# Small automated guided vehicle with an operator console

**Who needs it and why**
- An integrator of vehicle controls lends vehicles to plants for trial runs and trains their staff on them. It needs a small carrier that is loaded by hand and operated standing.
- 50 vehicles a year. The plants' own fitters replace batteries and tyres.

**Load**
- 100 kg on a flat top at most 600 mm high, in containers 600 × 400 mm and up to 420 mm high.

**Size and mass**
- At most 1,200 long, 750 wide and 1,200 mm high, all fittings included.
- At most 200 kg without load.

**Driving**
- At least 0.8 m/s forward and 0.25 m/s in reverse.
- Turns round in an aisle 1.5 m wide.
- Smooth indoor floors with ramps to 6 % and sills to 8 mm, taken at travelling speed.
- On-board supply of 24 V DC, rated 560 W. Three hours of driving between charges.

**Must carry**
- Our navigation laser: base 106 × 106 mm, four M5 threads on 76 × 76 mm. Its window begins 63 mm above the base and needs a clear view all round, over the load.
- A 7 inch touchscreen.

**People and surroundings**
- Stops by itself for people in its way, in both directions. ISO 3691-4 applies.
- An emergency stop within reach from every side.
- A stopped vehicle can be pushed clear with its load.
- Dry halls, but drinks get spilt on the top. They must not reach the electrics.

**Maker**
- A general machine builder with machining, sheet metal, welding, painting and assembly. Outside suppliers offer castings, forgings, gears, mouldings, extrusions, printed parts, springs and circuit boards.

---

**What the floor asks for**

At the limits, 200 kg of vehicle and 100 kg of load climb a 6 % ramp. With 2 % for rolling, that takes 300 × 9.81 × 0.08 = 235 N at the tyre, or 188 W at 0.8 m/s. The sills matter as much as the pull, because the driven wheel must never hang in the air.

My first thought is two driven wheels amidships, with castors at both ends. It turns on the spot, but an 8 mm sill under the front castors lifts the middle by about 4 mm, so both drives would need suspension, and each needs its own motor, gears and brake. I choose one wheel at the front that pulls and steers, and two fixed wheels behind. Three wheels always stand. With a wheelbase of 555 and the wheel turned to 90°, the vehicle pivots about the middle of its rear axle. The front bumper sweeps 863 mm and the tail about 335, so it turns round in 1.20 m.

Three wheels also tip. The line from the drive wheel to a rear wheel passes well inside the front corners, so I put a swivel castor under each, 3 mm off the floor. A rigid castor on an 8 mm sill would lift the drive wheel by about 4 mm. Mine hang on sprung plungers with 15 mm of travel. Each spring gives about 125 N at rest and 217 N at the stop. With both fully in and trailing forward they take 434 × 715 / 555 = 559 N off the drive wheel's 1,000 N or so in the empty vehicle, and about 440 N stay on it. A container whose middle lies 209 ahead of the rear axle adds 981 × 209 / 555 = 370 N there.

**Fitting a drive inside its own turning circle**

A 400 W servo motor gives 1.27 N m at 3,000 rpm. Through 25:1 at 92 % that is 29 N m, or 389 N at a 150 mm tyre, and 0.94 m/s. A 200 W motor of the same speed would give 195 N, short of the ramp's 235 at rated torque.

Motor, brake and encoder reach 207 mm from the tyre's middle. A bought gearbox about 82 long between wheel and motor would push this to 289, past the side beams at 280. So the gears go inside the wheel: two planetary stages of module 0.8 with 18, 27 and 72 teeth, 5 × 5 = 25. Both share one fixed ring of 42CrMo4, which is also the wheel's spindle. At the peak of 87 N m each second-stage planet pushes with 87 / (3 × 0.018) = 1,611 N on its pin, so suns, planets and pins are case-hardened.

The second carrier is the wheel's flange. Two 6 mm dowels, 112 apart, keep it centred on the rim. No separate jigs hold that distance closely enough for two tight pins, so the holes are reamed through flange and rim together, and the two stay a marked pair. A bought polyurethane wheel slides over the rim, and six screws clamp it to the flange, which turns it. The tyre changes without opening the gears.

**Steering, and seven cables that must follow it**

Turning the wheel at standstill scrubs its 50 mm width. At a high friction of 0.7 that takes 0.7 × 1,370 × 0.05 / 4 = 12 N m. A 100 W motor with a 50:1 gearbox hangs from the turning plate, and its 27-tooth pinion walks round a slewing ring with 108 teeth. That is 200:1, and 0.32 × 200 × 0.85 = 54 N m at 90°/s. Travel is ±100°. Switches trip at 103° and a pin stops the plate at 112°.

Slip rings would have to carry 63 A peaks beside encoder signals. As the wheel never turns fully round, seven cables instead make one loose turn in a printed dish above the ring. Slit entries let them in with their plugs on.

**Stopping**

A spring-applied 2 N m brake on the motor gives 2 × 25 / 0.075 = 667 N at the tyre, about a quarter of g when loaded. In reverse the only braked wheel unloads and slides at roughly 0.18 g where the friction is 0.5. So reverse is held to 0.3 m/s, where the slide is 0.3² / (2 × 0.18 × 9.81) = 0.0255 m, or 25.5 mm.

Two safety scanners on opposite corners look out through a 45 mm slot round the body. Rubber safety edges run round both ends, but they are 14 mm deep, less than that slide, so deeper ones are needed.

**Frame, batteries and deck**

At 50 a year no press tool or mould pays. The frame is laser-cut and folded S235, welded: a 4 mm floor, two side beams, a bulkhead, and a 6 mm bridge over the drive. With the load on, the bridge takes 1,370 N over 560 mm, or 192 N m. Its two 37 mm lips alone offer 2 × 6 × 37² / 6 = 2,738 mm³, so they see 70 MPa. The slewing ring's seat is machined after welding, since welding would pull it out of true.

Two 12 V, 45 Ah lead batteries sit low between the rear wheels on a tray that slides out at the rear once a panel is off. Electrics lie flat above them under the hatch, which puts the deck at 510. The hatch is 3 mm aluminium, about 2.5 kg where steel would be over 7. Over its largest bay, 300 × 550, the container's 4.1 kPa gives 0.57 × 0.0041 × 300² / 3² = 23 MPa.

The console tower stands at the front and carries the screen and, on top, the laser. The laser's window begins at 1,012 mm. A 420 mm container ends at 930 and the antennas at 998.

The curved covers are 1.5 mm sheet with rolled corners, welded and powder-coated. The bumpers' end caps and the stop buttons' cups are sintered in PA12. A gutter under the hatch's hinge seam leads spills beyond a low dam round the electrics, to drains in a sheet floor.

**Putting it together, and getting back in**

The drive unit is built complete on the bench, lifted through the floor's well and bolted from below. Rear wheels and castors follow, then the skirt comes down over the frame. Scanners slide in through their notches. Battery tray, electrical plate, deck frame, upper band and console go on in that order. The charging socket's leads have a slack loop, so the open rear panel can stand on the floor beside the tray's path.

**Checking against the brief**

- Size: met, 1,038 × 655 × 1,068 mm of 1,200 × 750 × 1,200. Deck height: met, 510 of 600.
- Mass: 150 kg by estimate, to be weighed.
- Load: met at rest, with 23 MPa in the hatch and 70 in the bridge, which yield at about 240 and 235. The deck is flat for 405 mm between hinges and latch. That leaves the 400 mm container only 2.5 mm at each side, so it must be set down with care. Nothing at its sides keeps it there in a bend, so the deck still needs guides.
- Speeds: met, 0.94 and 0.3 m/s for 0.8 and 0.25. Aisle: met, 1.20 m of 1.5.
- Ramp: the pull is met, 389 N against 235.
- Sills: to be tested. The main wheels have no suspension. From standstill, loaded rear wheels against an 8 mm sill need 0.56 of their 1,080 N, or about 600 N. That is over the rated pull and close to the 685 N that the front tyre can grip at a friction of 0.5, so sills must be taken rolling. The drive wheel needs all of that 0.5 to climb one from rest, so after a stop there the controls must back off for a run-up.
- Power: met as an average. Cruising takes about 7.7 A (3.2 for traction and 4.5 for the controls), or 185 W. Both motors at rated current with the controls draw 31.5 A, 756 W, which must stay short. That is over the rated 560, so the drives' current limits have to be set to it, or the buyer asked whether peaks may pass it.
- Three hours: to be tested. 80 % of 45 Ah at 7.7 A gives 4.7 h, and lead yields less at that rate.
- Laser and screen: met. The window begins 82 mm above the load, the base sits on four M5 screws 76 apart, and the screen is a 7 inch one.
- Spills: to be tested.
- Tyre change: met, with six screws for the drive wheel, and four and an axle bolt for each rear one. Battery change: open. The loaded tray is heavy and must be lifted over a stop, and the tyre leaves from below. The batteries alone weigh 25 kg, so each vehicle needs a low trolley, which isn't in the model yet. It has to reach over the bumper, and two strips on it must carry on from those of the runners, 108 mm off the floor, with room for the tray's studs between them.
- Pushing clear: to be tested. A held button opens the brake electrically. Its feed lies ahead of the cutoff that stops the vehicle with a fifth of the charge left, and 0.2 × 45 = 9 Ah hold the brake's 0.8 A for about 11 h. There is no mechanical release, so a vehicle with dead batteries needs its charger first. That case is missed until the brake gets a hand release.
- Emergency stops: met. One is in each side wall of the tower and one in each rear corner. With the left pair alone, someone on the right would have to reach across a body 650 mm wide, past the load.
- Stopping for people: missed for a person lying down, otherwise to be tested, in both directions and with the load on.
- ISO 3691-4: missed as it stands. The scan slot is 330 to 375 mm high, so a person lying down passes under it and meets only the bumper. The scanners must look out below 200 mm, the thickness of the standard's lying test body. The left front castor's strut and the side beams are in the way there, so the frame's layout has to be worked out again.

A lean on a front corner tilts the vehicle by about 0.7° before a castor touches, and by 4° if its strut bottoms. This stays open until stability with the load on is worked out, and the struts are stiffened if need be.

**Blind near the floor**

The model that follows doesn't have the lower scanners yet, and they hold up its release. It also still lacks the deeper safety edges, the deck's guides, the brake's hand release and the battery trolley.

design.py (build123d, millimetres) builds the pieces and their assembly, and ends with product, the parts list, where each made piece names the folder of its shop programs. Its other words: bodies: what moves as one, the first standing still; joins: how the copies of a body hold; joints: a tree, each at 0 in the pose drawn; stops: copies that meet at the end of a range; couples: gears, screws, belts and cables; rolls: how it runs on the floor; springs: their two ends; cables: drawn only; order: each copy with the way it comes from, and how far; show: about six seconds of the product at work; along: threaded on before the wire is fixed; planet: wheels on a carrier; carries: the load of its use; yearly: how many are made in a year; spec: the ratings, loads, sizes and flows of such a product; drives: what moves each axis; tools: tool points with their payload; unit: two parts of one bought reducer or screw; tolerances: datums, sizes and fits that matter, by piece. Part 1 of 6:

FILE: design.py
"""Steer-drive automated guided vehicle with a console tower. The tower end is the front, +x; the left side is +y."""

import math
from functools import cache

from build123d import *


ON = (Align.CENTER, Align.CENTER, Align.MIN)
UNDER = (Align.CENTER, Align.CENTER, Align.MAX)
CUT = Mode.SUBTRACT
SIDES = (-1, 1)
CLEAR = {3: 3.4, 4: 4.5, 5: 5.5, 6: 6.6, 8: 9, 10: 11, 12: 13}  # clearance holes
CORE, PITCH = {3: 2.5, 4: 3.3, 5: 4.2, 6: 5, 8: 6.8, 10: 8.5}, {3: 0.5, 4: 0.7, 5: 0.8, 6: 1, 8: 1.25, 10: 1.5}  # coarse threads
CLINCH = {3: (4.2, 6.3, 1.5), 4: (5.4, 7.9, 2), 5: (6.4, 8.7, 2)}  # clinch nuts: shank, body, height
SHANK = {size: sizes[0] for size, sizes in CLINCH.items()}
DOWEL_D, DOWEL_SEAT, DOWEL_SLIP = 6, 5.98, 6.03  # pressed into one piece; they slip into a mate that is reamed in a jig of its own

# ---------------------------------------------------------------- body
LENGTH, WIDTH, CORNER = 980, 650, 190
CORNER_X, CORNER_Y = LENGTH / 2 - CORNER, WIDTH / 2 - CORNER
SKIN, SHEET, DECK_T = 1.5, 2, 3
SEAM = 1.5  # gap round hatch, front plate and door
SKIRT_BOTTOM, SKIRT_TOP, BAND_BOTTOM, DECK = 35, 330, 375, 510
LEDGE_Z, RIM_Z = SKIRT_TOP - SHEET, DECK - DECK_T
RIM_W, DECK_JOINT_X = 32, 103
RIM_SCREWS = [(DECK_JOINT_X + x, s * 303) for x in (-15, 15) for s in SIDES]
PLATE_SCREWS = [(117, -275), (117, 0), (117, 275), (445, 0)]
LIGHT_Z, LIGHT_H, SIDE_LIGHT_L = 414, 10, 490
LENS_T, LENS_PLAY, LENS_END_PLAY = 3, 0.3, 2
LENS_START = math.degrees(LENS_END_PLAY / CORNER)
STRIP_H, STRIP_T = 18, 8  # light strips behind the lenses
PLUG_Z, PLUG_HOLE, PLUG_HEAD = 483, 22, 26.5
COVER, COVER_Z, REAR_COVER_Y, COVER_SCREWS = 94, 437, 52, [(s * 40, t * 40) for s in SIDES for t in SIDES]
COVER_OPENING = (60, 70)
BUTTON_PLATE, BUTTON_Y, BUTTON_Z, BUTTON_PITCH, BUTTON_D = (62, 72), -54, 440, 22, 12
PANEL, PANEL_Z = (230, 195), 197.5
PANEL_OPENINGS = [(190, 188), (214, 146)]  # wider between the screws, for fingers and leads
PANEL_SCREWS = [(s * 105, t * 87.5) for s in SIDES for t in SIDES]
SOCKET_WINDOW, SOCKET_RISE, SOCKET_RECESS = (114, 62), 23, 13
SOCKET_FRAME, SOCKET_FRAME_W = (120, 68), 6
SOCKET, SOCKET_SCREWS = (68, 26), [(-43, 0), (43, 0)]
GAUGE, GAUGE_HOLE, GAUGE_AT = (42, 18), (38, 14), (-263, 117)
BUMPER_Z, BUMPER_ANGLE = 48, 60
CARRIER_W, CARRIER_H, CARRIER_WALL, CARRIER_R = 15, 25, 1.5, 2
EDGE_W, EDGE_H, END_CAP_T = 14, 28, 7
BUMPER_LEAD_Y, BUMPER_LEAD_D, BUMPER_LEAD_HOLE, BUMPER_ENTRY_D = 115, 4, 17, 12
SCANNER_Z, SCANNER_REACH, SCANNER_W, SCANNER_BASE_H = 291, 130, 106, 9
NOTCH_W, NOTCH_BOTTOM, NOTCH_REACH, NOTCH_R = 116, 286, 56, 5
CRADLE_FROM, CRADLE_TO, CRADLE_W = 80, 166, 168
CRADLE_SCREWS = [(x, s * 73) for x in (100, 155) for s in SIDES]
SCANNER_SCREWS = [(x, s * 38) for x in (-35, 22) for s in SIDES]
HINGE_Y, HATCH_HINGE, DOOR_HINGE = 214, (60, 44), (40, 40)  # along and across the pin
HINGE_T, HINGE_HOLE_X = 5, 13
LATCH_X, LATCH, LATCH_HOLE, LATCH_SCREWS = -354, (60, 100), (48, 72), [(0, -43), (0, 43)]
LATCH_CAM, CAM_PLAY = 46, 1  # the play outlasts four coats of powder and the sheets' tolerance
LATCH_OFFSET, LATCH_RING, LATCH_WIRE, LATCH_RING_Z = 14, (33, 38), 5, -2.3  # the spindle stands off centre, and its ring folds into the cup

# ---------------------------------------------------------------- tower
TOWER_REAR, TOWER_FRONT, TOWER_W, TOWER_TOP, TOWER_R = 167, 412, 294, 900, 36
KNEE_X, SLOPE_ANGLE = 281, 44
DOOR_OPENING, DOOR_Z = (253, 340), 700
DOOR_HINGE_Z, LOCK_Y, LOCK_CAM, DOOR_STOP, DOOR_STOP_R, DOOR_LAP = (590, 812), -86, 42, 15, 2, 6
SCREEN, SCREEN_GLASS, SCREEN_HOLE, SCREEN_AT, SCREEN_PROUD, SCREEN_DEEP = (146, 204), (100, 158), (138, 192), 88, 8, 32
CLAMP_SCREWS, CLAMP_Y = [(-20, 0), (20, 0)], 82
LASER_X, LASER_W, LASER_BASE_H, LASER_WINDOW_H, LASER_CAP_T = 241, 106, 63, 52, 4
PEDESTAL_D, PEDESTAL_H, PEDESTAL_PCD, PEDESTAL_THREAD = 56, 35, 38, 14
PEDESTAL_NECK_D, PEDESTAL_NECK, LASER_SPACER_H = 48, (23, 30), 8
LASER_PLATE, LASER_PLATE_T, LASER_SCREW_PITCH = 120, 6, 76
LASER_Z = TOWER_TOP + PEDESTAL_H + LASER_SPACER_H + LASER_PLATE_T
ANTENNA_X, ANTENNA_Y, ANTENNA_OFFSET, ANTENNA_D, ANTENNA_FOOT, ANTENNA_L = 225, 126, 15, 32, 23, 75
ANTENNA_BASE, SCREEN_RIM = (52, 26, 2), 7
TOP_GROMMET_X, GROMMET_PLAY = 192, 0.2  # the play leaves room for the coat
TOP_GROMMET, PLATE_GROMMET = (25, 19, 2, 31, 2), (40, 32, 2, 48, 2.2)  # hole, bore, panel, flange, its thickness
CLIP_AT = (211, 825)
TOWER_BASE_T, TOWER_OPENING, TOWER_SCREWS = 5, (190, 236), [(x, s * 131) for x in (215, 350) for s in SIDES]
DECK_PASS, DECK_PASS_D = (298, 60), 52  # the tower's cables come up here
STOP_HOLE, TOWER_STOP_AT, RIGHT_STOP_AT = 22.3, (250, 790), (295, 790)  # stop buttons in the tower's left and right walls, for the front and the sides; the right one clears the antenna lead's clip
BAND_STOP_ANGLE, BAND_STOP_Z = 30, 463  # stop buttons in both rear corners, for the rear and the sides; they stay inside the bumper's outline
CORNER_FLANGE_W, CORNER_SCREW_ANGLE = 120, 16
KEY_SWITCH_AT, RELEASE_AT = (225, 700), (275, 700)  # on/off key and brake release in the tower's left wall, clear of the load
SWITCH_THREAD, SWITCH_NOTCH, SWITCH_PANEL = 22, (3.2, 13), 2  # 22 mm panel units to IEC 60947-5-1; their nuts are drawn for this panel
SOUNDER_AT, SOUNDER_BEZEL, SOUNDER_BEZEL_H, SOUNDER_DEPTH = (325, 700), 29, 8, 38  # beside them, where it is heard
KEY_BEZEL, KEY_RIM, KEY_FACE, KEY_TALL, KEY_DEPTH = 30, 9, 19, 42, 45
RELEASE_BEZEL, RELEASE_BEZEL_H, RELEASE_BUTTON, RELEASE_TRAVEL, RELEASE_DEPTH, RELEASE_BLOCK_X = 29.5, 11, 22.5, 4, 52, -10
CUP_D, CUP_WALL, CUP_DEPTH, CUP_FLOOR, CUP_FLANGE, CUP_SCREWS = 72, 2.5, 16, 4, (102, 82), [(-44, 0), (44, 0)]  # the whole head stands clear of its cup

# ---------------------------------------------------------------- frame
FLOOR_Z, FLOOR_T, FLOOR_INSET = 38, 4, 4
FLOOR_TOP = FLOOR_Z + FLOOR_T
BEAM_Y, BEAM_T, BEAM_L = 280, 4, 800
STEER_X, WELL_D = 225, 444
BRIDGE_Z, BRIDGE_T, BRIDGE_L, BRIDGE_W, BRIDGE_LIP = 248, 6, 290, 580, 37
BRIDGE_TOP = BRIDGE_Z + BRIDGE_T
SEAT_Z, SEAT_D, SEAT_FLANGE_D, SEAT_H, SEAT_BORE, SEAT_RECESS = 245, 206, 216, 16, 114, 8  # the slewing ring's seat
BULKHEAD_X = -4
AXLE_X, TRACK, REAR_WHEEL_D, REAR_WHEEL_W, REAR_HUB_W = -330, 460, 125, 50, 60
BOX_Z, BOX_T, BOX_Y, BOX_FROM, BOX_TO = 145, 6, 160, -400, -215
FORK_T, FORK_PLATE_T, FORK_L, FORK_W, CHEEK_L, AXLE_HOLE = 5, 10, 140, 90, 100, 12.4
FORK_SCREWS, FORK_DOWELS = [(s * 60, t * 36) for s in SIDES for t in SIDES], [(s * 60, 0) for s in SIDES]
CASTOR_X, CASTOR_Y, CASTOR_POST_X, CASTOR_WELL_D = 362, 227, 335, 104
CASTOR_LIFT, CASTOR_TRAVEL = 3, 15  # clear of a level floor; the struts give way to a 10 mm sill, or the foot of an 8 % ramp, with 3 mm of the tyre worn off
STRUT_D, STRUT_BORE, STRUT_BUSH, STRUT_BUSHES_AT = 32, 22, (20, 23, 25), (0, 58)  # heights in a strut count from its post's lower end
PLUNGER_D, PLUNGER_TOP, PLUNGER_TAIL, PLUNGER_NOSE, PLUNGER_FLAT = 19.97, 84, (16, 5), (14, 8), (7.5, 16)  # f7 in the bushes; the flat's height over the axis, and its length
GUIDE_SCREW_AT, GUIDE_HEAD_D, GUIDE_PLAY = 34, 13, 0.2
SPRING_WIRE, SPRING_D, SPRING_COILS, SPRING_FREE = 2.5, 20, 12, 88  # 6.2 N/mm: 125 N at rest and 215 N at the stop, so 440 of the drive wheel's 1000 N always stay on it
CASTOR_D, CASTOR_W, CASTOR_H, CASTOR_TRAIL, CASTOR_PLATE, CASTOR_PLATE_T = 50, 20, 70, 23, 60, 2
CASTOR_Z, CASTOR_SCREWS = CASTOR_LIFT + CASTOR_H, [(s * 24, t * 24) for s in SIDES for t in SIDES]
POST, POST_WALL, POST_R, POST_X, POST_Y = 30, 2, 3, 245, 190
FOOT_L, FOOT_T, FOOT_SCREWS = 94, 8, (-38, -66)
CAP_Z = LEDGE_Z - FOOT_T
TUBE, LIFTING_T, DECK_FRAME_T, DECK_FRAME_INSET, DECK_FRAME_W = 40, 10, 4, 14, 36
RIB_H, RIB_Y, OUTRIGGER_Y, OUTRIGGER_L, OUTRIGGER_ROOT, OUTRIGGER_TIP = 24, 279, 110, 200, 36, 12
DECK_FRAME_Z = RIM_Z - DECK_FRAME_T
TUBE_Z = DECK_FRAME_Z - TUBE
TUBE_L = WIDTH - 2 * (DECK_FRAME_INSET + LIFTING_T)
NECK_Z, NECK_H = SKIRT_TOP + 1, 50
BAND_FLOOR_Z, BAND_FLOOR_T, BAND_FLOOR_INSET, BAND_SEAL = BAND_BOTTOM + 3, 1, 4, (12, 2)  # it shuts the electrics off from the scanner slot
DRAIN_D, DRAINS = 4, [(x, s * 305) for x in (-280, DECK_JOINT_X) for s in SIDES]
GUTTER_W, GUTTER_H, GUTTER_L = 76, 14, 520  # under the hatch's hinge seam; it ends outside the neck
TAB, TAB_T, TAB_SCREW_Y = (40, 30), 6, 306
TABS = [(x, s) for x in (-150, 150) for s in SIDES]
LEDGE_OPENING, LEDGE_OPENING_X = (490, 296), 10

# ---------------------------------------------------------------- battery and electrics
BATTERY, BATTERY_POLES = (197, 165, 170), [(-82, 68), (82, 68)]  # sold to 2 mm either way; plus, minus
POLE_RECESS, POLE_D, POLE_H, LUG_H = (34, 32, 24), 16, 5, 8
PAD, PAD_GAP = (60, 25, 10), 7  # sponge, squeezed to the gap; it takes up the blocks' sizes and keeps air round them
PAD_Y, END_PAD_Z, SIDE_PAD_Z, SENSOR_AT = 43, 150, 128, (70, 140)
TRAY_L, TRAY_W = 2 * BATTERY[0] + 3 * PAD_GAP + 2 * SHEET, BATTERY[1] + 2 * PAD_GAP + 2 * SHEET
TRAY_Z, TRAY_H, TRAY_END_W, TRAY_END_H, TRAY_TONGUE = 108, 40, 116, 170, 42
TRAY_NOSE, TRAY_LEAD_IN = 24, (14, 5)  # the sides end so far behind the front, in tabs that are bent inward
TRAY_X, TRAY_REAR, TRAY_TOP = BULKHEAD_X - TRAY_L / 2, BULKHEAD_X - TRAY_L, TRAY_Z + SHEET
BATTERY_XS = [TRAY_X + s * (BATTERY[0] + PAD_GAP) / 2 for s in SIDES]
HANDLE_Z, HANDLE_PITCH, HANDLE_H, HANDLE_D = 268, 100, 40, 10
HANDLE_FEET = [(s * HANDLE_PITCH / 2, 0) for s in SIDES]
STRAP_W, STRAP_LEG, STRAP_SCREW_Z, STRAP_SLOT = 30, 40, 255, 6
STRAP_PAD_FREE, STRAP_PAD_T = 3, 2  # sponge, squeezed by a third
STRAP_Z = TRAY_TOP + BATTERY[2] + STRAP_PAD_T
FUSE, FUSE_Z = (70, 30, 20), 216
CONNECTOR, CONNECTOR_LAP, CONNECTOR_AT, CONNECTOR_STUDS = (64, 46, 21), 23, (12, 177), [(0, -11), (0, 11)]  # 120 A battery connector, holes 22 apart
RUNNER_FROM, RUNNER_W, RUNNER_LIP, RUNNER_PLAY, RUNNER_LIFT = -470, 30, 9, 1, 6  # the tray may be lifted so far under the lips
WEAR_STRIP, WEAR_STRIP_Y = (460, 20, 3), 76
RUNNER_Z = TRAY_Z - WEAR_STRIP[2] - SHEET
BEARER_XS, BEARER_W, BEARER_L, BEARER_T = (-456, -100), 36, 190, 6
TRAY_STOP_W, TRAY_STOP_RAMP, TRAY_STOP_SCREWS, TRAY_SCREWS = 110, 10, [(6, s * 32) for s in SIDES], [(1, s * WEAR_STRIP_Y) for s in SIDES]  # from the middle of the rear bearer
TRAY_STUDS = [(0, s * 45) for s in SIDES]  # they meet the stop while the tray's weight still lies on the runners
RUNNER_X = (RUNNER_FROM + BULKHEAD_X) / 2
RUNNER_SCREW_X = BEARER_XS[0] + TRAY_SCREWS[0][0] - RUNNER_X
LEAD_CLIP_Z, LEAD_CLIP_BORE = 245, 7
HARNESS_Y, HARNESS_CLIP_XS, HARNESS_CLIP_BORE = -100, (-385, -315), 22
SLACK_FOOT, SLACK_STEP = (-430, -140, 145), (-7, -7, 14)  # a loop in the charging socket's leads lets the service panel stand on the floor beside the tray's way
THERMISTOR_SLACK_Y, THERMISTOR_SLACK_Z = -122, 130
E_PLATE, E_PLATE_X = (410, 336), -45
E_TOP = SKIRT_TOP + SHEET
E_SCREWS = [(x, s * 158) for x in (-215, -45, 145) for s in SIDES]
E_GROMMETS = [(-205, -60), (-90, 122)]
EAR, EAR_T = 12, 3  # mounting ears of the bought units
DRIVE, CONTACTOR, CONVERTER, ISOLATOR, BUSBAR = (100, 72, 36), (44, 40, 52), (84, 56, 30), (56, 56, 48), (70, 22, 24)
DRIVES_AT, CONTACTORS_AT = [(88, -45), (88, 45)], [(12, -120), (100, -120)]
BLADE_FUSE, CONTROL_FUSE_AT, CHARGE_FUSE_AT = (36, 20, 26), (-22, -70), (-152, -142)
CHARGE_RELAY, CHARGE_RELAY_AT, RESISTOR, RESISTOR_AT = (36, 32, 34), (-200, -110), (50, 16, 16), (93, -90)
CUTOFF, CUTOFF_AT, RELEASE_RELAY, RELEASE_RELAY_AT, RELEASE_FUSE_AT = (82, 40, 36), (-2, 124), (40, 32, 34), (105, 132), (105, 98)
CONVERTER_AT, ISOLATOR_AT, BUSBAR_AT = (-42, -20), (-76, -120), (-115, -68)
RAIL_AT, RAIL_L, RAIL_H, RAIL_SCREWS = (-172, 60), 180, 7.5, [(0, -80), (0, 80)]
SAFETY, SAFETY_Y, TERMINALS, TERMINALS_Y = (90, 135, 70), 82, (50, 42, 36), -8
BOARD, BOARD_AT, BOARD_T, STANDOFF_H = (120, 76), (-45, 58), 1.6, 10
BOARD_HOLES = [(s * 55, t * 33) for s in SIDES for t in SIDES]
BRACKET_X, BRACKET_W, BRACKET_H, BRACKET_FOOT = 374, 216, 232, 110
BRACKET_SCREWS = [(BRACKET_X - x, s * 95) for x in (30, 95) for s in SIDES]
CONTROLLER, CONTROLLER_AT, RADIO, RADIO_AT = (104, 140, 45), (-32, 668), (104, 50, 34), (75, 668)

# ---------------------------------------------------------------- drive wheel; stations are measured along its axle from the tyre's middle
WHEEL_D, WHEEL_W, BAND_D, WHEEL_BORE, WEB_T, WEB_HOLE = 150, 50, 134, 125, 4, 60
RIM_D = WHEEL_BORE - 0.05
GEAR_MODULE, SUN_TEETH, PLANET_TEETH, GEAR_BACKLASH, PLANET_W = 0.8, 18, 27, 0.06, 12
RING_TEETH = SUN_TEETH + 2 * PLANET_TEETH
ORBIT = GEAR_MODULE * (SUN_TEETH + PLANET_TEETH) / 2
STAGE_RATIO = 1 + RING_TEETH / SUN_TEETH
PIN_D, PIN_TAIL_D, PIN_TAIL_L, PIN_HEAD_D, PIN_HEAD_H, END_PLAY, PRESS = 8, 7, 10, 16, 1.2, 0.15, 0.03
WASHER_D, WASHER_T = 15, 0.5
PIN_L = PLANET_W + 2 * (WASHER_T + END_PLAY)
NEEDLE_D, NEEDLE_L, NEEDLE_SEAT = 12, 10, 11.98  # the lower limit of 12 N6, the housing of an HK0810
RIM_SEAT, SUN_SEAT = 99.955, 15.992  # the lower limits of 100 N7, for outer rings that turn under the load, and of 16 J7
SUN_TAIL_D = 8.032  # the upper limit of 8 s6; pressed into the motor's 8 H7, it carries drive and brake
SPINDLE_SEAT, SUN_JOURNAL = 79.98, 7.99  # the bearings' inner rings slide on, g6
BUTTON_HEAD, BUTTON_SHANK, SUN_GAP = (8, 1), (4, 4), 1  # thrust button between the suns; the gap takes up the length of the motor's shaft
SUN_STUB_PRESS = 0.04  # holds 35 N m at its loosest; the motor's peak puts 19 through it
HUB_BEARING, HUB_BEARINGS_AT, SEAL, SEAL_AT = (80, 100, 10), (-21, -1), (90, 110, 12), 13
SEAL_TRACK, SEAL_LIP = 14, 3.4  # the ground track begins before the lip
RIM_SHOULDER_D, SPINDLE_SHOULDER_D = 95, 85
SPINDLE_FLANGE_D, SPINDLE_FLANGE_AT, SPINDLE_PCD, SPIGOT_D, SPIGOT_H = 116, 27, 102, 70, 3
SPINDLE_SPIGOT = SPIGOT_D - 0.04
RING_END, RING_RELIEF_D, RING_MOUTH_D, RETAINER_T, RETAINER_PCD = 21, 62, 60, 3, 72
FLANGE_THREAD, WHEEL_THREAD, FLANGE_DOWEL_DEPTH, RETAINER_THREAD, MOTOR_THREAD = 10, 15, 11, 9, 10  # depths of blind holes
BRACKET_THREAD, BRACKET_DOWEL_DEPTH, SHIELD_THREAD, STOP_THREAD = 18, 12, 10, 17
FLANGE_D, FLANGE_T, FLANGE_PCD, FLANGE_BOSS_D, FLANGE_RECESS_D = 124, 8, 112, 54, 94
SECOND_STAGE_AT, FIRST_STAGE_AT, CARRIER_D, SUN_STUB_D = -19, 7, 50, 12
SUN_BEARING, FLANGE_SPIGOT_D = (8, 16, 5), RIM_SEAT - 0.1
FLANGE_RUNOUT = 0.04  # of the flange's boss to the rim's bearing seats, set before their dowel holes are reamed
BRACKET_AT, BRACKET_T, BRACKET_R, BRACKET_TOP_W = 35, 20, 60, 140
BRACKET_WINDOW, BRACKET_WINDOW_RISE = (48, 26), 88
BRACKET_SCREW_XS, BRACKET_DOWEL_XS = (-58, -36, 36, 58), (-14, 14)
SHIELD_RISE, SHIELD_W, SHIELD_L, SHIELD_H, SHIELD_SCREWS = 80, 110, 75, 26, [(s * 47, -97) for s in SIDES]  # roof over the tyre
MOTOR_AT = BRACKET_AT + BRACKET_T
MOTOR_W, MOTOR_PILOT, MOTOR_PCD, MOTOR_SHAFT_D, MOTOR_SHAFT_L, MOTOR_FLANGE_T = 60, 50, 70, 14, 30, 8  # 60 mm servo flange
TRACTION_MOTOR_L, STEER_MOTOR_L, SUN_TAIL_L = 103, 72, 16
BRAKE_D, BRAKE_L, BRAKE_PCD, BRAKE_BORE = 76, 32, 66, 10
SMALL_KEY, MOTOR_KEY, PINION_KEY = (3, 12), (5, 18), (5, 25)  # DIN 6885 A: width and length
BRAKE_AT = MOTOR_AT + TRACTION_MOTOR_L
MOTOR_ENCODER_H = 17

# ---------------------------------------------------------------- steering; angles are measured from the front
STEER_MODULE, SLEW_TEETH, PINION_TEETH, SENSE_TEETH, STEER_BACKLASH = 2, 108, 27, 18, 0.15
PINION_ANGLE, SENSE_ANGLE, GEARBOX_RATIO = 270, 310, 50
PINION_R, SENSE_R = (STEER_MODULE * (SLEW_TEETH + teeth) / 2 for teeth in (PINION_TEETH, SENSE_TEETH))
TURN_Z, TURN_T, TURN_R, TURN_SECTOR_R = 195, 10, 88, 138
TURN_TOP = TURN_Z + TURN_T
TEETH_Z, TEETH_W = 212, 20
SLEW_BORE, SLEW_RACE_D, SLEW_SPIGOT_D, SLEW_PILOT_D, SLEW_INNER_PCD, SLEW_OUTER_PCD, SLEW_INNER_H = 64, 148, 162, 72, 112, 182, 35
GUARD_D, GUARD_BORE, GUARD_PCD, GUARD_T, GUARD_L = 94, 56, 82, 5, 40
GEARBOX_PILOT, GEARBOX_PCD, GEARBOX_L, GEARBOX_COLLAR, GEARBOX_SHAFT_L = 40, 52, 82, 5, 30  # 60 mm planetary gearbox with its standard output
PINION_HUB_D, PINION_HUB_H = 26, TEETH_Z - TURN_Z - GEARBOX_COLLAR  # the hub reaches down to the collar
SENSE_BODY, SENSE_PILOT, SENSE_PILOT_H, SENSE_PCD, SENSE_SHAFT_D, SENSE_SHAFT_L = (58, 60), 36, 10, 48, 10, 20  # 58 mm encoder with the standard clamping flange
SENSE_W, SENSE_HUB_D, SENSE_HUB_H = 12, 24, 8
STEER_RANGE, STOP_ANGLE, STOP_R, STOP_D = 100, 112, 126, 25
LIMIT_ANGLE = 14  # to each side of the stop pin: the switches trip at 103 degrees
STOP_L = BRIDGE_Z - TURN_Z
ARM_Z, ARM_W, ARM_LEG, ENTRY_D = NECK_Z + NECK_H, 70, 30, 50
LOOP_LEADS = {"traction encoder": 5, "brake": 4, "traction": 8, "halls": 5, "steering": 6, "steering encoder": 5, "angle": 5}  # diameters, in their order round the entry
ENTRY_PCD, ENTRY_START, ENTRY_SLIT = 30, 35, 0.4
LOOP_R, LOOP_TOP, LOOP_BOTTOM, SLEEVE_D = 66, 305, 278, 24  # between their two entries the cables make one turn in a sleeve, which steering winds to R52 and unwinds to R91
DISH_D, DISH_H, DISH_WALL, DISH_FLOOR, DISH_THROAT, DISH_POCKET, DISH_PCD = 220, 59, 2.5, 4, 102, 1.5, 140  # the loop lies in this dish


# ================================================================ shared geometry
def polar(radius, angle):
    return (radius * math.cos(math.radians(angle)), radius * math.sin(math.radians(angle)))


def circle(diameter, count, start=0):
    """Points of a bolt circle."""
    return [polar(diameter / 2, start + 360 * k / count) for k in range(count)]


def shifted(points, by):
    return [(x + by[0], y + by[1]) for x, y in points]


def ears(size):
    """The two screw holes of a bought unit."""
    return [(s * (size[0] + EAR) / 2, 0) for s in SIDES]


def hinge_holes(size, side):
    return [(side * HINGE_HOLE_X, s * (size[0] / 2 - 10)) for s in SIDES]


# outer faces: x runs to the right as seen from outside, y upward
RIGHT = Plane((0, -WIDTH / 2, 0), (1, 0, 0), (0, -1, 0))
LEFT = Plane((0, WIDTH / 2, 0), (-1, 0, 0), (0, 1, 0))
FRONT = Plane((LENGTH / 2, 0, 0), (0, 1, 0), (1, 0, 0))
REAR = Plane((-LENGTH / 2, 0, 0), (0, -1, 0), (-1, 0, 0))
TOWER_BACK = Plane((TOWER_REAR, 0, 0), (0, -1, 0), (-1, 0, 0))
TOWER_RIGHT = Plane((0, -TOWER_W / 2, 0), (1, 0, 0), (0, -1, 0))
TOWER_LEFT = Plane((0, TOWER_W / 2, 0), (-1, 0, 0), (0, 1, 0))
SLOPE = Pos(KNEE_X, 0, TOWER_TOP) * Rot(0, SLOPE_ANGLE, 0)
ENDS = [Rot(0, 0, 0), Rot(0, 0, 180)]
CORNERS = [Pos(s * CORNER_X, t * CORNER_Y) * Rot(0, 0, a) for s, t, a in ((1, 1, 0), (1, -1, 270), (-1, 1, 90), (-1, -1, 180))]
SCANNER_CORNERS = [end * Pos(CORNER_X, CORNER_Y) * Rot(0, 0, 45) for end in ENDS]
POSTS = [Pos(s * POST_X, t * POST_Y) * Rot(0, 0, 90 - 90 * s) for s in (1, -1) for t in SIDES]
FOOT_HOLES = [(s * (POST_X + x), t * POST_Y) for s in (1, -1) for t in SIDES for x in FOOT_SCREWS]
DOOR_EDGE = (DOOR_OPENING[0] - SEAM) / 2
HATCH_HINGE_HOLES = {side: [p for s in SIDES for p in shifted(hinge_holes(HATCH_HINGE, side), (DECK_JOINT_X, s * HINGE_Y))] for side in SIDES}
DOOR_HINGE_HOLES = {side: [p for z in DOOR_HINGE_Z for p in shifted(hinge_holes(DOOR_HINGE, side), (-DOOR_EDGE, z - DOOR_Z))] for side in SIDES}
UNITS = [*((DRIVE, at) for at in DRIVES_AT), *((CONTACTOR, at) for at in CONTACTORS_AT), (CONVERTER, CONVERTER_AT), (BLADE_FUSE, CONTROL_FUSE_AT), (BLADE_FUSE, CHARGE_FUSE_AT),
         (CHARGE_RELAY, CHARGE_RELAY_AT), (RESISTOR, RESISTOR_AT), (ISOLATOR, ISOLATOR_AT), (BUSBAR, BUSBAR_AT), (CUTOFF, CUTOFF_AT), (RELEASE_RELAY, RELEASE_RELAY_AT), (BLADE_FUSE, RELEASE_FUSE_AT)]
UNIT_HOLES = [p for size, at in UNITS for p in shifted(ears(size), at)]
TOWER_UNIT_HOLES = [(y, z + x) for size, (y, z) in ((CONTROLLER, CONTROLLER_AT), (RADIO, RADIO_AT)) for x, _ in ears(size)]
BUTTONS = [(0, k * BUTTON_PITCH) for k in (-1, 0, 1)]
LASER_SCREWS = [(s * LASER_SCREW_PITCH / 2, t * LASER_SCREW_PITCH / 2) for s in SIDES for t in SIDES]
LIMITS = [polar(STOP_R, 90 + s * LIMIT_ANGLE) for s in SIDES]
PINION_AT, SENSE_AT = polar(PINION_R, PINION_ANGLE), polar(SENSE_R, SENSE_ANGLE)
BRACKET_MID = BRACKET_AT + BRACKET_T / 2
BRACKET_RISE = TURN_Z - WHEEL_D / 2
LOOP = {name: (d, at) for (name, d), at in zip(LOOP_LEADS.items(), circle(ENTRY_PCD, len(LOOP_LEADS), ENTRY_START))}
BAND_STOPS = [corner * Rot(0, 0, angle) * Plane.YZ.location * Pos(0, BAND_STOP_Z, CORNER) for corner, angle in zip(CORNERS[2:], (BAND_STOP_ANGLE, 90 - BAND_STOP_ANGLE))]  # left, right
CORNER_SCREWS = [Pos(0, 0, -CORNER) * Rot(0, s * CORNER_SCREW_ANGLE, 0) * Pos(0, 0, CORNER) for s in SIDES]  # square to the skin, beside the button


@cache
def outline(inset=0):
    """The body in plan."""
    with BuildSketch() as plan:
        RectangleRounded(LENGTH - 2 * inset, WIDTH - 2 * inset, CORNER - inset)
    return plan.sketch


def holes(points, diameter):
    with BuildSketch() as rounds:
        with Locations(*points):
            Circle(diameter / 2)
    return rounds.sketch


def window(x0, x1, y0, y1, radius=0):
    with BuildSketch() as opening:
        with Locations(((x0 + x1) / 2, (y0 + y1) / 2)):
            Rectangle(abs(x1 - x0), abs(y1 - y0))
        if radius:
            fillet(opening.vertices(), radius)
    return opening.sketch


def folded(thickness, *corners, radius=None):
    """Section of a bent sheet through the corners of its middle line; the inner radius is one thickness unless given."""
    with BuildSketch() as section:
        with BuildLine():
            FilletPolyline(*corners, radius=(radius or thickness) + thickness / 2)
        trace(line_width=thickness)
    return section.sketch


def turned(*corners):
    """A solid of revolution about z from its half section: (diameter, height) or (diameter, height, chamfer)."""
    with BuildPart() as body:
        with BuildSketch(Plane.XZ):
            Polygon(*[(d / 2, z) for d, z in broken(corners)], align=None)
        revolve(axis=Axis.Z)
    return body.part


def broken(corners):
    """The corners of a half section with their chamfers cut."""
    points = []
    for k, (d, z, *edge) in enumerate(corners):
        for other in (corners[k - 1], corners[(k + 1) % len(corners)]) if edge else ():
            share = edge[0] / math.hypot((other[0] - d) / 2, other[1] - z)
            points.append((d + (other[0] - d) * share, z + (other[1] - z) * share))
        if not edge:
            points.append((d, z))
    return points


def flank(module, teeth, backlash, addendum, dedendum, count=5):
    """Radius and half angle of a 20 degree involute tooth, from root to tip."""
    pitch, pressure = module * teeth / 2, math.radians(20)
    base, root, tip = pitch * math.cos(pressure), pitch - dedendum * module, pitch + addendum * module
    involute = lambda angle: math.tan(angle) - angle
    half = lambda r: math.degrees((math.pi * module / 2 - backlash) / (2 * pitch) + involute(pressure) - involute(math.acos(min(1, base / r))))
    start = max(base, root)
    radii = [root] * (root < base) + [start + (tip - start) * (k / (count - 1)) ** 1.4 for k in range(count)]
    return [(r, half(r)) for r in radii]


@cache
def gear(module, teeth, backlash, addendum=1, dedendum=1.25):
    """Outline of a spur gear with a tooth on +x."""
    side, step = flank(module, teeth, backlash, addendum, dedendum), 360 / teeth
    (root, root_half), (tip, tip_half), straight = side[0], side[-1], len(side) - 5
    edges = []
    for middle in (k * step for k in range(teeth)):
        for s in SIDES:
            points = [Vector(polar(r, middle + s * half)) for r, half in side]
            edges += [Edge.make_line(*points[:2])] * straight + [Edge.make_spline(points[straight:])]
        edges.append(Edge.make_three_point_arc(polar(tip, middle - tip_half), polar(tip, middle), polar(tip, middle + tip_half)))
        edges.append(Edge.make_three_point_arc(polar(root, middle + root_half), polar(root, middle + step / 2), polar(root, middle + step - root_half)))
    with BuildSketch() as toothed:
        add(Face(Wire.combine(edges)[0]))
    return toothed.sketch


def countersunk(points, size, top):
    """Cutters for the seats of ISO 10642 screws in a face at the height top."""
    cutter = turned((0, top), (2.24 * size, top), (CLEAR[size], top - 1.12 * size + CLEAR[size] / 2), (CLEAR[size], -1), (0, -1))
    return [Pos(*point) * cutter for point in points]


def blind(diameter, depth):
    """Cutter for a drilled hole with its 118 degree point, downward from z = 0."""
    return turned((0, 0), (diameter, 0), (diameter, -depth), (0, -depth - 0.3 * diameter))


def tapped(size, depth):
    """Cutter for a blind coarse thread, drilled three pitches deeper, downward from z = 0."""
    core, bottom = CORE[size], depth + 3 * PITCH[size]
    return turned((0, 0), (size, 0), (size, -depth), (core, -depth), (core, -bottom), (0, -bottom - 0.3 * core))


def facing_down(points, z):
    return [Pos(*point, z) * Rot(180, 0, 0) for point in points]


def facing_up(points, z):
    return [Pos(*point, z) for point in points]


# ================================================================ skirt and bumpers
def corner_sweep(section, start, angle):
    """A section (radius, height) swept round a corner's axis."""
    with BuildPart() as sweep_:
        with BuildSketch(Plane.XZ.rotated((0, 0, start))):
            add(section)
        revolve(axis=Axis.Z, revolution_arc=angle)
    return sweep_.part


def half_wall(side, bottom, top):
    with BuildPart() as wall:
        with BuildSketch(Plane.XY.offset(bottom)):
            add(outline())
            add(outline(SKIN), mode=CUT)
            add(window(-LENGTH, LENGTH, 0, side * WIDTH), mode=Mode.INTERSECT)
        extrude(amount=top - bottom)
    return wall.part


def skirt_half(side):
    notch = math.degrees(math.asin(NOTCH_W / 2 / CORNER))
    with BuildPart() as cutter:
        add(corner_sweep(window(CORNER - 5, CORNER + 5, NOTCH_BOTTOM, SKIRT_TOP), -notch, 2 * notch))
        fillet(cutter.edges().filter_by(GeomType.LINE).group_by(Axis.Z)[0], NOTCH_R)
    with BuildPart() as skirt:
        add(half_wall(side, SKIRT_BOTTOM, LEDGE_Z))
        with Locations(*SCANNER_CORNERS):
            add(cutter.part, mode=CUT)
        with BuildSketch(REAR):
            with Locations((0, PANEL_Z)):
                for opening in PANEL_OPENINGS:
                    RectangleRounded(*opening, 3)
                add(holes(PANEL_SCREWS, SHANK[5]))
        with BuildSketch(REAR, FRONT):
            add(holes([(BUMPER_LEAD_Y, BUMPER_Z)], BUMPER_ENTRY_D + GROMMET_PLAY))
        with BuildSketch(RIGHT):
            with Locations(GAUGE_AT):
                Rectangle(*GAUGE_HOLE)
        extrude(amount=-SKIN, mode=CUT)
    return skirt.part


def make_left_skirt():
    return skirt_half(1)


def make_right_skirt():
    return skirt_half(-1)


def make_ledge():  # the weld round its edge is dressed to a small radius, which is drawn sharp
    with BuildPart() as ledge:
        with BuildSketch():
            add(outline())
            with Locations(*SCANNER_CORNERS):
                add(window(NOTCH_REACH, 2 * CORNER, -NOTCH_W / 2, NOTCH_W / 2, 3), mode=CUT)
                add(holes(CRADLE_SCREWS, SHANK[4]), mode=CUT)
            with Locations((LEDGE_OPENING_X, 0)):
                RectangleRounded(*LEDGE_OPENING, 15, mode=CUT)
            add(holes(FOOT_HOLES, CLEAR[8]), mode=CUT)
            add(holes(E_SCREWS, SHANK[4]), mode=CUT)
        extrude(amount=SHEET)
    return ledge.part


def make_skirt_tab():  # holds the skirt's lower edge to the floor plate
    with BuildPart() as tab:
        with BuildSketch():
            add(window(-TAB[0] / 2, TAB[0] / 2, -TAB[1], 0))
            fillet(vertices().group_by(Axis.Y)[0], 6)
            add(holes([(0, TAB_SCREW_Y + SKIN - WIDTH / 2)], 6), mode=CUT)
        extrude(amount=TAB_T)
    return tab.part


def round_the_end(section):
    """A section (radius, height) that follows one end of the body and runs on into both corners."""
    with BuildPart() as bar:
        with BuildSketch(Plane.XZ):
            add(section)
        extrude(amount=CORNER_Y, both=True)
        for s in SIDES:
            with Locations((0, s * CORNER_Y)):
                add(corner_sweep(section, min(0, s * BUMPER_ANGLE), BUMPER_ANGLE))
    return bar.part


def make_bumper_carrier():
    with BuildSketch() as section:
        with Locations((CORNER + CARRIER_W / 2, 0)):
            RectangleRounded(CARRIER_W, CARRIER_H, CARRIER_R)
            RectangleRounded(CARRIER_W - 2 * CARRIER_WALL, CARRIER_H - 2 * CARRIER_WALL, CARRIER_R - CARRIER_WALL, mode=CUT)
    with BuildPart() as carrier:
        add(round_the_end(section.sketch))
        with BuildSketch(Plane.YZ.offset(CORNER)):
            add(holes([(BUMPER_LEAD_Y, 0)], BUMPER_LEAD_HOLE))
        extrude(amount=CARRIER_W, mode=CUT)
    return carrier.part


def edge_section(inner):
    with BuildSketch() as section:
        add(window(inner, CORNER + CARRIER_W + EDGE_W, -EDGE_H / 2, EDGE_H / 2))
        fillet(vertices().group_by(Axis.X)[-1], 9)
    return section.sketch


def make_safety_edge():
    with BuildSketch() as section:
        add(edge_section(CORNER + CARRIER_W))
        with Locations((CORNER + CARRIER_W + EDGE_W / 2, 0)):
            SlotOverall(16, 6, rotation=90, mode=CUT)  # the switching chamber
    with BuildPart() as edge:
        add(round_the_end(section.sketch))
    return edge.part


def make_bumper_cap():
    with BuildPart() as cap:
        with BuildSketch():
            with Locations((-CORNER, 0)):
                add(edge_section(CORNER))
        extrude(amount=END_CAP_T)
        chamfer(cap.edges().group_by(Axis.Z)[-1], 1)
        with Locations((CARRIER_W / 2, 0)):
            Box(CARRIER_W - 2 * CARRIER_WALL - 1, CARRIER_H - 2 * CARRIER_WALL - 1, 6, align=UNDER)  # tongue in the carrier
    return cap.part


def make_scanner_cradle():
    """Its flanges lie on the ledge, so that it slides out through the notch with its scanner."""
    floor, wall, flange = SKIN / 2, NOTCH_W / 2 - 1.5 * SKIN, SKIRT_TOP - SCANNER_Z + 1.5 * SKIN
    with BuildPart() as cradle:
        with BuildSketch(Plane.YZ.offset(CRADLE_FROM)):
            add(folded(SKIN, (-CRADLE_W / 2, flange), (-wall, flange), (-wall, floor), (wall, floor), (wall, flange), (CRADLE_W / 2, flange)))
        extrude(amount=CRADLE_TO - CRADLE_FROM)
        with BuildSketch():
            add(holes(CRADLE_SCREWS, CLEAR[4]))
            add(holes(shifted(SCANNER_SCREWS, (SCANNER_REACH, 0)), CLEAR[5]))
        extrude(amount=flange + SKIN, mode=CUT)
    return cradle.part


def scanner_plan():
    with BuildSketch() as plan:
        add(window(-52, 49, -SCANNER_W / 2, SCANNER_W / 2, 6))
    return plan.sketch


def make_scanner_base():
    with BuildPart() as base:
        extrude(scanner_plan(), amount=SCANNER_BASE_H)
        with Locations(*SCANNER_SCREWS):
            Cylinder(2.5, 8, align=ON, mode=CUT)
    return base.part


def make_scanner_hood():
    with BuildPart() as hood:
        extrude(scanner_plan(), amount=25)
        chamfer(hood.edges().group_by(Axis.Z)[-1], 3)
        add(turned((0, 25), (68, 25), (88, 64), (88, 71, 2), (0, 71)))  # optics cover
        with Locations((-44, 0, 25)):
            Box(16, 34, 46, align=ON)
        with Locations((-59, 0, 0)):
            Box(14, 56, 22, align=ON)  # system plug
        with Locations((49, 0, 12)):
            Box(2, 28, 14, mode=CUT)  # display
    return hood.part


def make_service_panel():
    with BuildPart() as panel:
        with BuildSketch():
            RectangleRounded(*PANEL, 5)
            with Locations((0, SOCKET_RISE)):
                RectangleRounded(*SOCKET_WINDOW, 3, mode=CUT)
            add(holes(PANEL_SCREWS, CLEAR[5]), mode=CUT)
        extrude(amount=SKIN)
    return panel.part


def make_socket_bracket():
    wall, flange, floor = SOCKET_WINDOW[1] / 2 + 1, -SKIN / 2, -SOCKET_RECESS - SKIN / 2
    with BuildPart() as bracket:
        with BuildSketch(Plane.YZ):
            add(folded(SKIN, (-wall - 18, flange), (-wall, flange), (-wall, floor), (wall, floor), (wall, flange), (wall + 18, flange)))
        extrude(amount=SOCKET_WINDOW[0] / 2 + 8, both=True)
        with BuildSketch():
            RectangleRounded(SOCKET[0] + 1, SOCKET[1] + 1, 2)
            add(holes(SOCKET_SCREWS, SHANK[3]))
        extrude(amount=2 * floor, mode=CUT)
    return bracket.part


def make_socket_frame():
    """Lines the socket's recess, and shuts the bracket's open ends."""
    with BuildPart() as frame:
        with BuildSketch():
            RectangleRounded(*SOCKET_FRAME, 6)
        extrude(amount=SKIN)
        chamfer(frame.edges().group_by(Axis.Z)[-1], 0.6)
        with BuildSketch():
            RectangleRounded(*[size - 0.6 for size in SOCKET_WINDOW], 3)
        extrude(amount=0.5 - SOCKET_RECESS)
        with BuildSketch():
            RectangleRounded(*[size - 2 * SOCKET_FRAME_W for size in SOCKET_FRAME], 2)
        extrude(amount=SOCKET_RECESS, both=True, mode=CUT)
    return frame.part


def make_charge_socket():
    with BuildPart() as socket:
        with BuildSketch():
            RectangleRounded(*SOCKET, 2)
        extrude(amount=10)
        extrude(socket.faces().sort_by(Axis.Z)[0], amount=22)
        with BuildSketch():
            SlotCenterToCenter(2 * SOCKET_SCREWS[1][0], 10)
            add(holes(SOCKET_SCREWS, CLEAR[3]), mode=CUT)
        extrude(amount=2)
        with Locations((-15, 0, 10), (15, 0, 10)):
            Box(22, 16, 14, align=UNDER, mode=CUT)
            with Locations((0, -6, -3)):
                Box(12, 4, 11, align=UNDER)  # contacts
        with Locations((0, 0, 10)):
            with GridLocations(3.2, 6, 2, 3):
                Cylinder(1, 10, align=UNDER, mode=CUT)  # pilot contacts
    return socket.part


def make_battery_gauge():
    with BuildPart() as gauge:
        with BuildSketch():
            RectangleRounded(*GAUGE, 1.5)
        extrude(amount=2)
        with GridLocations(12, 0, 3, 1):
            with Locations((0, 0, 2)):
                Box(8, 8, 0.6, align=UNDER, mode=CUT)
        Box(GAUGE_HOLE[0] - 0.2, GAUGE_HOLE[1] - 0.2, 14, align=UNDER)
        with BuildSketch(Plane.XZ):  # snap barbs
            Polygon((-GAUGE_HOLE[0] / 2 - 0.5, -SKIN), (1 - GAUGE_HOLE[0] / 2, -8), (GAUGE_HOLE[0] / 2 - 1, -8), (GAUGE_HOLE[0] / 2 + 0.5, -SKIN), align=None)
        extrude(amount=3, both=True)
    return gauge.part


# ================================================================ band and deck
def corner_slot(inner, outer, height, angle=0):
    """A round-ended slot or bar about a corner's axis, each end short of the quarter circle by an angle."""
    with BuildPart() as slot:
        add(corner_sweep(window(inner, outer, -height / 2, height / 2), angle, 90 - 2 * angle))
        for end, way in ((angle, -1), (90 - angle, 1)):
            with BuildSketch(Plane.YZ.rotated((0, 0, end)).offset(inner)):
                Circle(height / 2)
                add(window(0, way * height, -height, height), mode=Mode.INTERSECT)
            extrude(amount=outer - inner)
    return slot.part

def cup_holes(*at):
    return holes([at], CUP_D + 0.8) + holes(shifted(CUP_SCREWS, at), SHANK[4])


def band_half(side):
    with BuildPart() as band:
        add(half_wall(side, BAND_BOTTOM, RIM_Z))
        with Locations(*[corner * Pos(0, 0, LIGHT_Z) for corner in CORNERS]):
            add(corner_slot(CORNER - 5, CORNER + 5, LIGHT_H), mode=CUT)
        with BuildSketch(LEFT, RIGHT):
            with Locations((0, LIGHT_Z)):
                SlotOverall(SIDE_LIGHT_L, LIGHT_H)
            add(holes([(s * POST_X, PLUG_Z) for s in SIDES], PLUG_HOLE))
        with Locations(*BAND_STOPS):
            Cylinder(CUP_D / 2 + 0.5, 2 * CUP_DEPTH, mode=CUT)
            with Locations(*CORNER_SCREWS):
                Cylinder(CLEAR[4] / 2, 4 * SKIN, mode=CUT)
        with BuildSketch(FRONT, REAR.shift_origin((-LENGTH / 2, REAR_COVER_Y, 0))):
            with Locations((0, COVER_Z)):
                RectangleRounded(*COVER_OPENING, 4)
                add(holes(COVER_SCREWS, SHANK[3]))
        with BuildSketch(REAR):
            add(holes(shifted(BUTTONS, (-BUTTON_Y, BUTTON_Z)), BUTTON_D + 0.2))
        extrude(amount=-SKIN, mode=CUT)
    return band.part


def make_left_band():
    return band_half(1)


def make_right_band():
    return band_half(-1)


def rim_half(side):
    with BuildPart() as rim:
        with BuildSketch():
            add(outline())
            add(outline(RIM_W), mode=CUT)
            add(window(DECK_JOINT_X, side * LENGTH, -WIDTH, WIDTH), mode=Mode.INTERSECT)
        extrude(amount=DECK_T)
        add(countersunk(RIM_SCREWS, 4, DECK_T), mode=CUT)
    return rim.part


def make_front_rim():
    return rim_half(1)


def make_rear_rim():
    return rim_half(-1)


def deck_plan(side):
    with BuildSketch() as plan:
        add(outline(RIM_W + SEAM))
        add(window(DECK_JOINT_X + side * SEAM / 2, side * LENGTH, -WIDTH, WIDTH), mode=Mode.INTERSECT)
        fillet(vertices().sort_by(lambda v: side * v.X)[:2], 2)
        add(holes(HATCH_HINGE_HOLES[side], SHANK[4]), mode=CUT)
    return plan.sketch


def make_hatch():
    with BuildPart() as hatch:
        with BuildSketch():
            add(deck_plan(-1))
            with Locations((LATCH_X, 0)):
                RectangleRounded(LATCH_HOLE[0] + 0.6, LATCH_HOLE[1] + 0.6, 4, mode=CUT)
                add(holes(LATCH_SCREWS, SHANK[4]), mode=CUT)
        extrude(amount=DECK_T)
    return hatch.part


def make_front_plate():
    with BuildPart() as plate:
        with BuildSketch():
            add(deck_plan(1))
            add(holes(TOWER_SCREWS, CLEAR[5]), mode=CUT)
            add(holes(BRACKET_SCREWS, SHANK[5]), mode=CUT)
            add(holes([DECK_PASS], DECK_PASS_D), mode=CUT)
        extrude(amount=DECK_T)
        add(countersunk(PLATE_SCREWS, 4, DECK_T), mode=CUT)
    return plate.part


def make_side_lens():
    with BuildPart() as lens:
        with BuildSketch():
            SlotOverall(SIDE_LIGHT_L - 2 * LENS_END_PLAY, LIGHT_H - 2 * LENS_PLAY)
        extrude(amount=LENS_T)
    return lens.part


def make_corner_lens():
    with BuildPart() as lens:
        add(corner_slot(CORNER - LENS_T, CORNER, LIGHT_H - 2 * LENS_PLAY, LENS_START))
    return lens.part


def strip_section():
    """Light strip in its channel; the lens lies in the groove."""
    with BuildSketch() as section:
        add(window(CORNER - SKIN - STRIP_T, CORNER - SKIN, -STRIP_H / 2, STRIP_H / 2, 1))
        add(window(CORNER - LENS_T, CORNER, -LIGHT_H / 2, LIGHT_H / 2), mode=CUT)
    return section.sketch


def make_side_strip():
    with BuildPart() as strip:
        with BuildSketch(Plane.XZ):
            add(strip_section())
        extrude(amount=SIDE_LIGHT_L / 2 + 5, both=True)
    return strip.part


def make_corner_strip():
    with BuildPart() as strip:
        add(corner_sweep(strip_section(), 0, 90))
        extrude(strip.faces().filter_by(Plane.XZ) + strip.faces().filter_by(Plane.YZ), amount=8)
    return strip.part


def make_cover_plate():
    with BuildPart() as cover:
        with BuildSketch():
            RectangleRounded(COVER, COVER, 5)
            add(holes(COVER_SCREWS, CLEAR[3]), mode=CUT)
        extrude(amount=SHEET)
    return cover.part


def make_button_plate():
    with BuildPart() as plate:
        with BuildSketch():
            RectangleRounded(*BUTTON_PLATE, 4)
            add(holes(BUTTONS, BUTTON_D + 0.2), mode=CUT)
        extrude(amount=SKIN)
    return plate.part


def make_push_button():
    return turned((0, 2.4), (9, 2.4), (9, 1.8), (14.5, 1.8, 0.6), (14.5, 0), (BUTTON_D, 0), (BUTTON_D, -14), (10, -14), (10, -22), (0, -22))


def make_hole_plug():
    shank = PLUG_HOLE - 0.1
    with BuildPart() as plug:
        add(turned((0, 1.5), (PLUG_HEAD, 1.5, 0.6), (PLUG_HEAD, 0), (shank, 0), (shank, -SKIN), (shank + 0.9, -SKIN - 0.6), (shank - 1, -9), (shank - 2.5, -9), (shank - 2.5, 0), (0, 0)))
        with PolarLocations(PLUG_HOLE / 2, 6):
            with Locations((0, 0, -0.8)):
                Box(6, 2, 9, align=UNDER, mode=CUT)  # slots between the fingers
        with Locations((-PLUG_HEAD / 2, 0)):
            Cylinder(2, 2, align=ON, mode=CUT)  # notch to pry it out by
    return plug.part


def hinge_leaf(size, side):
    """One leaf, open flat on z = 0 with the pin along y. The fixed leaf (side 1) has the middle knuckle, the pin and a lug that stops the other at 90 degrees."""
    length, width = size
    with BuildPart() as leaf:
        with BuildSketch():
            add(window(side * (HINGE_T + 0.3), side * width / 2, -length / 2, length / 2))
            fillet(vertices().sort_by(lambda v: side * v.X)[-2:], 4)
        extrude(amount=HINGE_T)
        knuckles = [(0, length / 2 - 0.4)] if side > 0 else [(s * 3 * length / 8, length / 4) for s in SIDES]
        for y, long in knuckles:
            with Locations((0, y, HINGE_T)):
                Cylinder(HINGE_T, long, rotation=(90, 0, 0))
            with Locations((side * 3, y, 0)):
                Box(6, long, HINGE_T, align=ON)
        with Locations((0, 0, HINGE_T)):
            if side > 0:
                Cylinder(2, length - 1, rotation=(90, 0, 0))
                Box(3.5, length / 4, HINGE_T + 3, align=(Align.MIN, Align.CENTER, Align.MIN))
            else:
                Cylinder(2.02, length, rotation=(90, 0, 0), mode=CUT)
        add(countersunk(hinge_holes(size, side), 4, HINGE_T), mode=CUT)
    return leaf.part


def make_hatch_hinge_base():
    return hinge_leaf(HATCH_HINGE, 1)


def make_hatch_hinge_leaf():
    return hinge_leaf(HATCH_HINGE, -1)


def make_door_hinge_base():
    return hinge_leaf(DOOR_HINGE, 1)


def make_door_hinge_leaf():
    return hinge_leaf(DOOR_HINGE, -1)


LATCH_GRIP = DECK - DECK_FRAME_Z + CAM_PLAY


def make_latch_cup():
    with BuildPart() as cup:
        with BuildSketch():
            RectangleRounded(*LATCH, 5)
        extrude(amount=3)
        chamfer(cup.edges().group_by(Axis.Z)[-1], 1)
        with BuildSketch():
            RectangleRounded(*LATCH_HOLE, 4)
        extrude(amount=0.2 - LATCH_GRIP)
        with BuildSketch(Plane.XY.offset(3)):
            RectangleRounded(LATCH_HOLE[0] - 4, LATCH_HOLE[1] - 4, 8)
        extrude(amount=-8, mode=CUT)
        with Locations((0, LATCH_OFFSET)):
            Cylinder(6.05, 20, mode=CUT)
        add(countersunk(LATCH_SCREWS, 4, 3), mode=CUT)
    return cup.part


def cam(length, z):
    """The tongue of a quarter-turn lock with its screw, pointing to +x with its near side at z."""
    with BuildPart() as tongue:
        with BuildSketch(Plane.XY.offset(z)):
            add(window(-8, length, -8, 8, 4))
        extrude(amount=-2)
        with BuildSketch(Plane.XY.offset(z)):
            RegularPolygon(4, 6, major_radius=False)
        extrude(amount=-5.5)
    return tongue.part


def make_latch_handle():
    with BuildPart() as handle:
        add(turned((0, 2.6), (18, 2.6, 1), (18, -4.8), (12, -4.8), (12, -LATCH_GRIP), (0, -LATCH_GRIP)))
        with Locations((0, 0, LATCH_RING_Z)):
            Cylinder(LATCH_WIRE / 2 + 0.05, 20, rotation=(0, 90, 0), mode=CUT)
    return handle.part


def make_latch_ring():
    """Folded up about x, it turns the latch and lifts the hatch."""
    half, reach = LATCH_RING[0] / 2, -LATCH_RING[1]
    with BuildPart() as ring:
        with BuildLine():
            FilletPolyline((0, 0), (half, 0), (half, reach), (0, reach), radius=7)
        with BuildSketch(Plane.YZ):
            Circle(LATCH_WIRE / 2)
        sweep()
        mirror(about=Plane.YZ)
    return ring.part


def make_latch_cam():
    return cam(LATCH_CAM, -LATCH_GRIP)


# ================================================================ tower; its pieces stand on the deck at z = 0
TOWER_H, TOWER_L = TOWER_TOP - DECK, TOWER_FRONT - TOWER_REAR
KNEE_SHIFT = SHEET * math.tan(math.radians(SLOPE_ANGLE / 2))  # the cap's underside bends this far behind its top
SLOPE_L = (TOWER_FRONT - KNEE_X + KNEE_SHIFT) / math.cos(math.radians(SLOPE_ANGLE))


def tower_plan(inset=0, rear=0):
    with BuildSketch() as plan:
        add(window(TOWER_REAR + rear, TOWER_FRONT - inset, inset - TOWER_W / 2, TOWER_W / 2 - inset))
        fillet(vertices().group_by(Axis.X)[-1], TOWER_R - inset)
    return plan.sketch
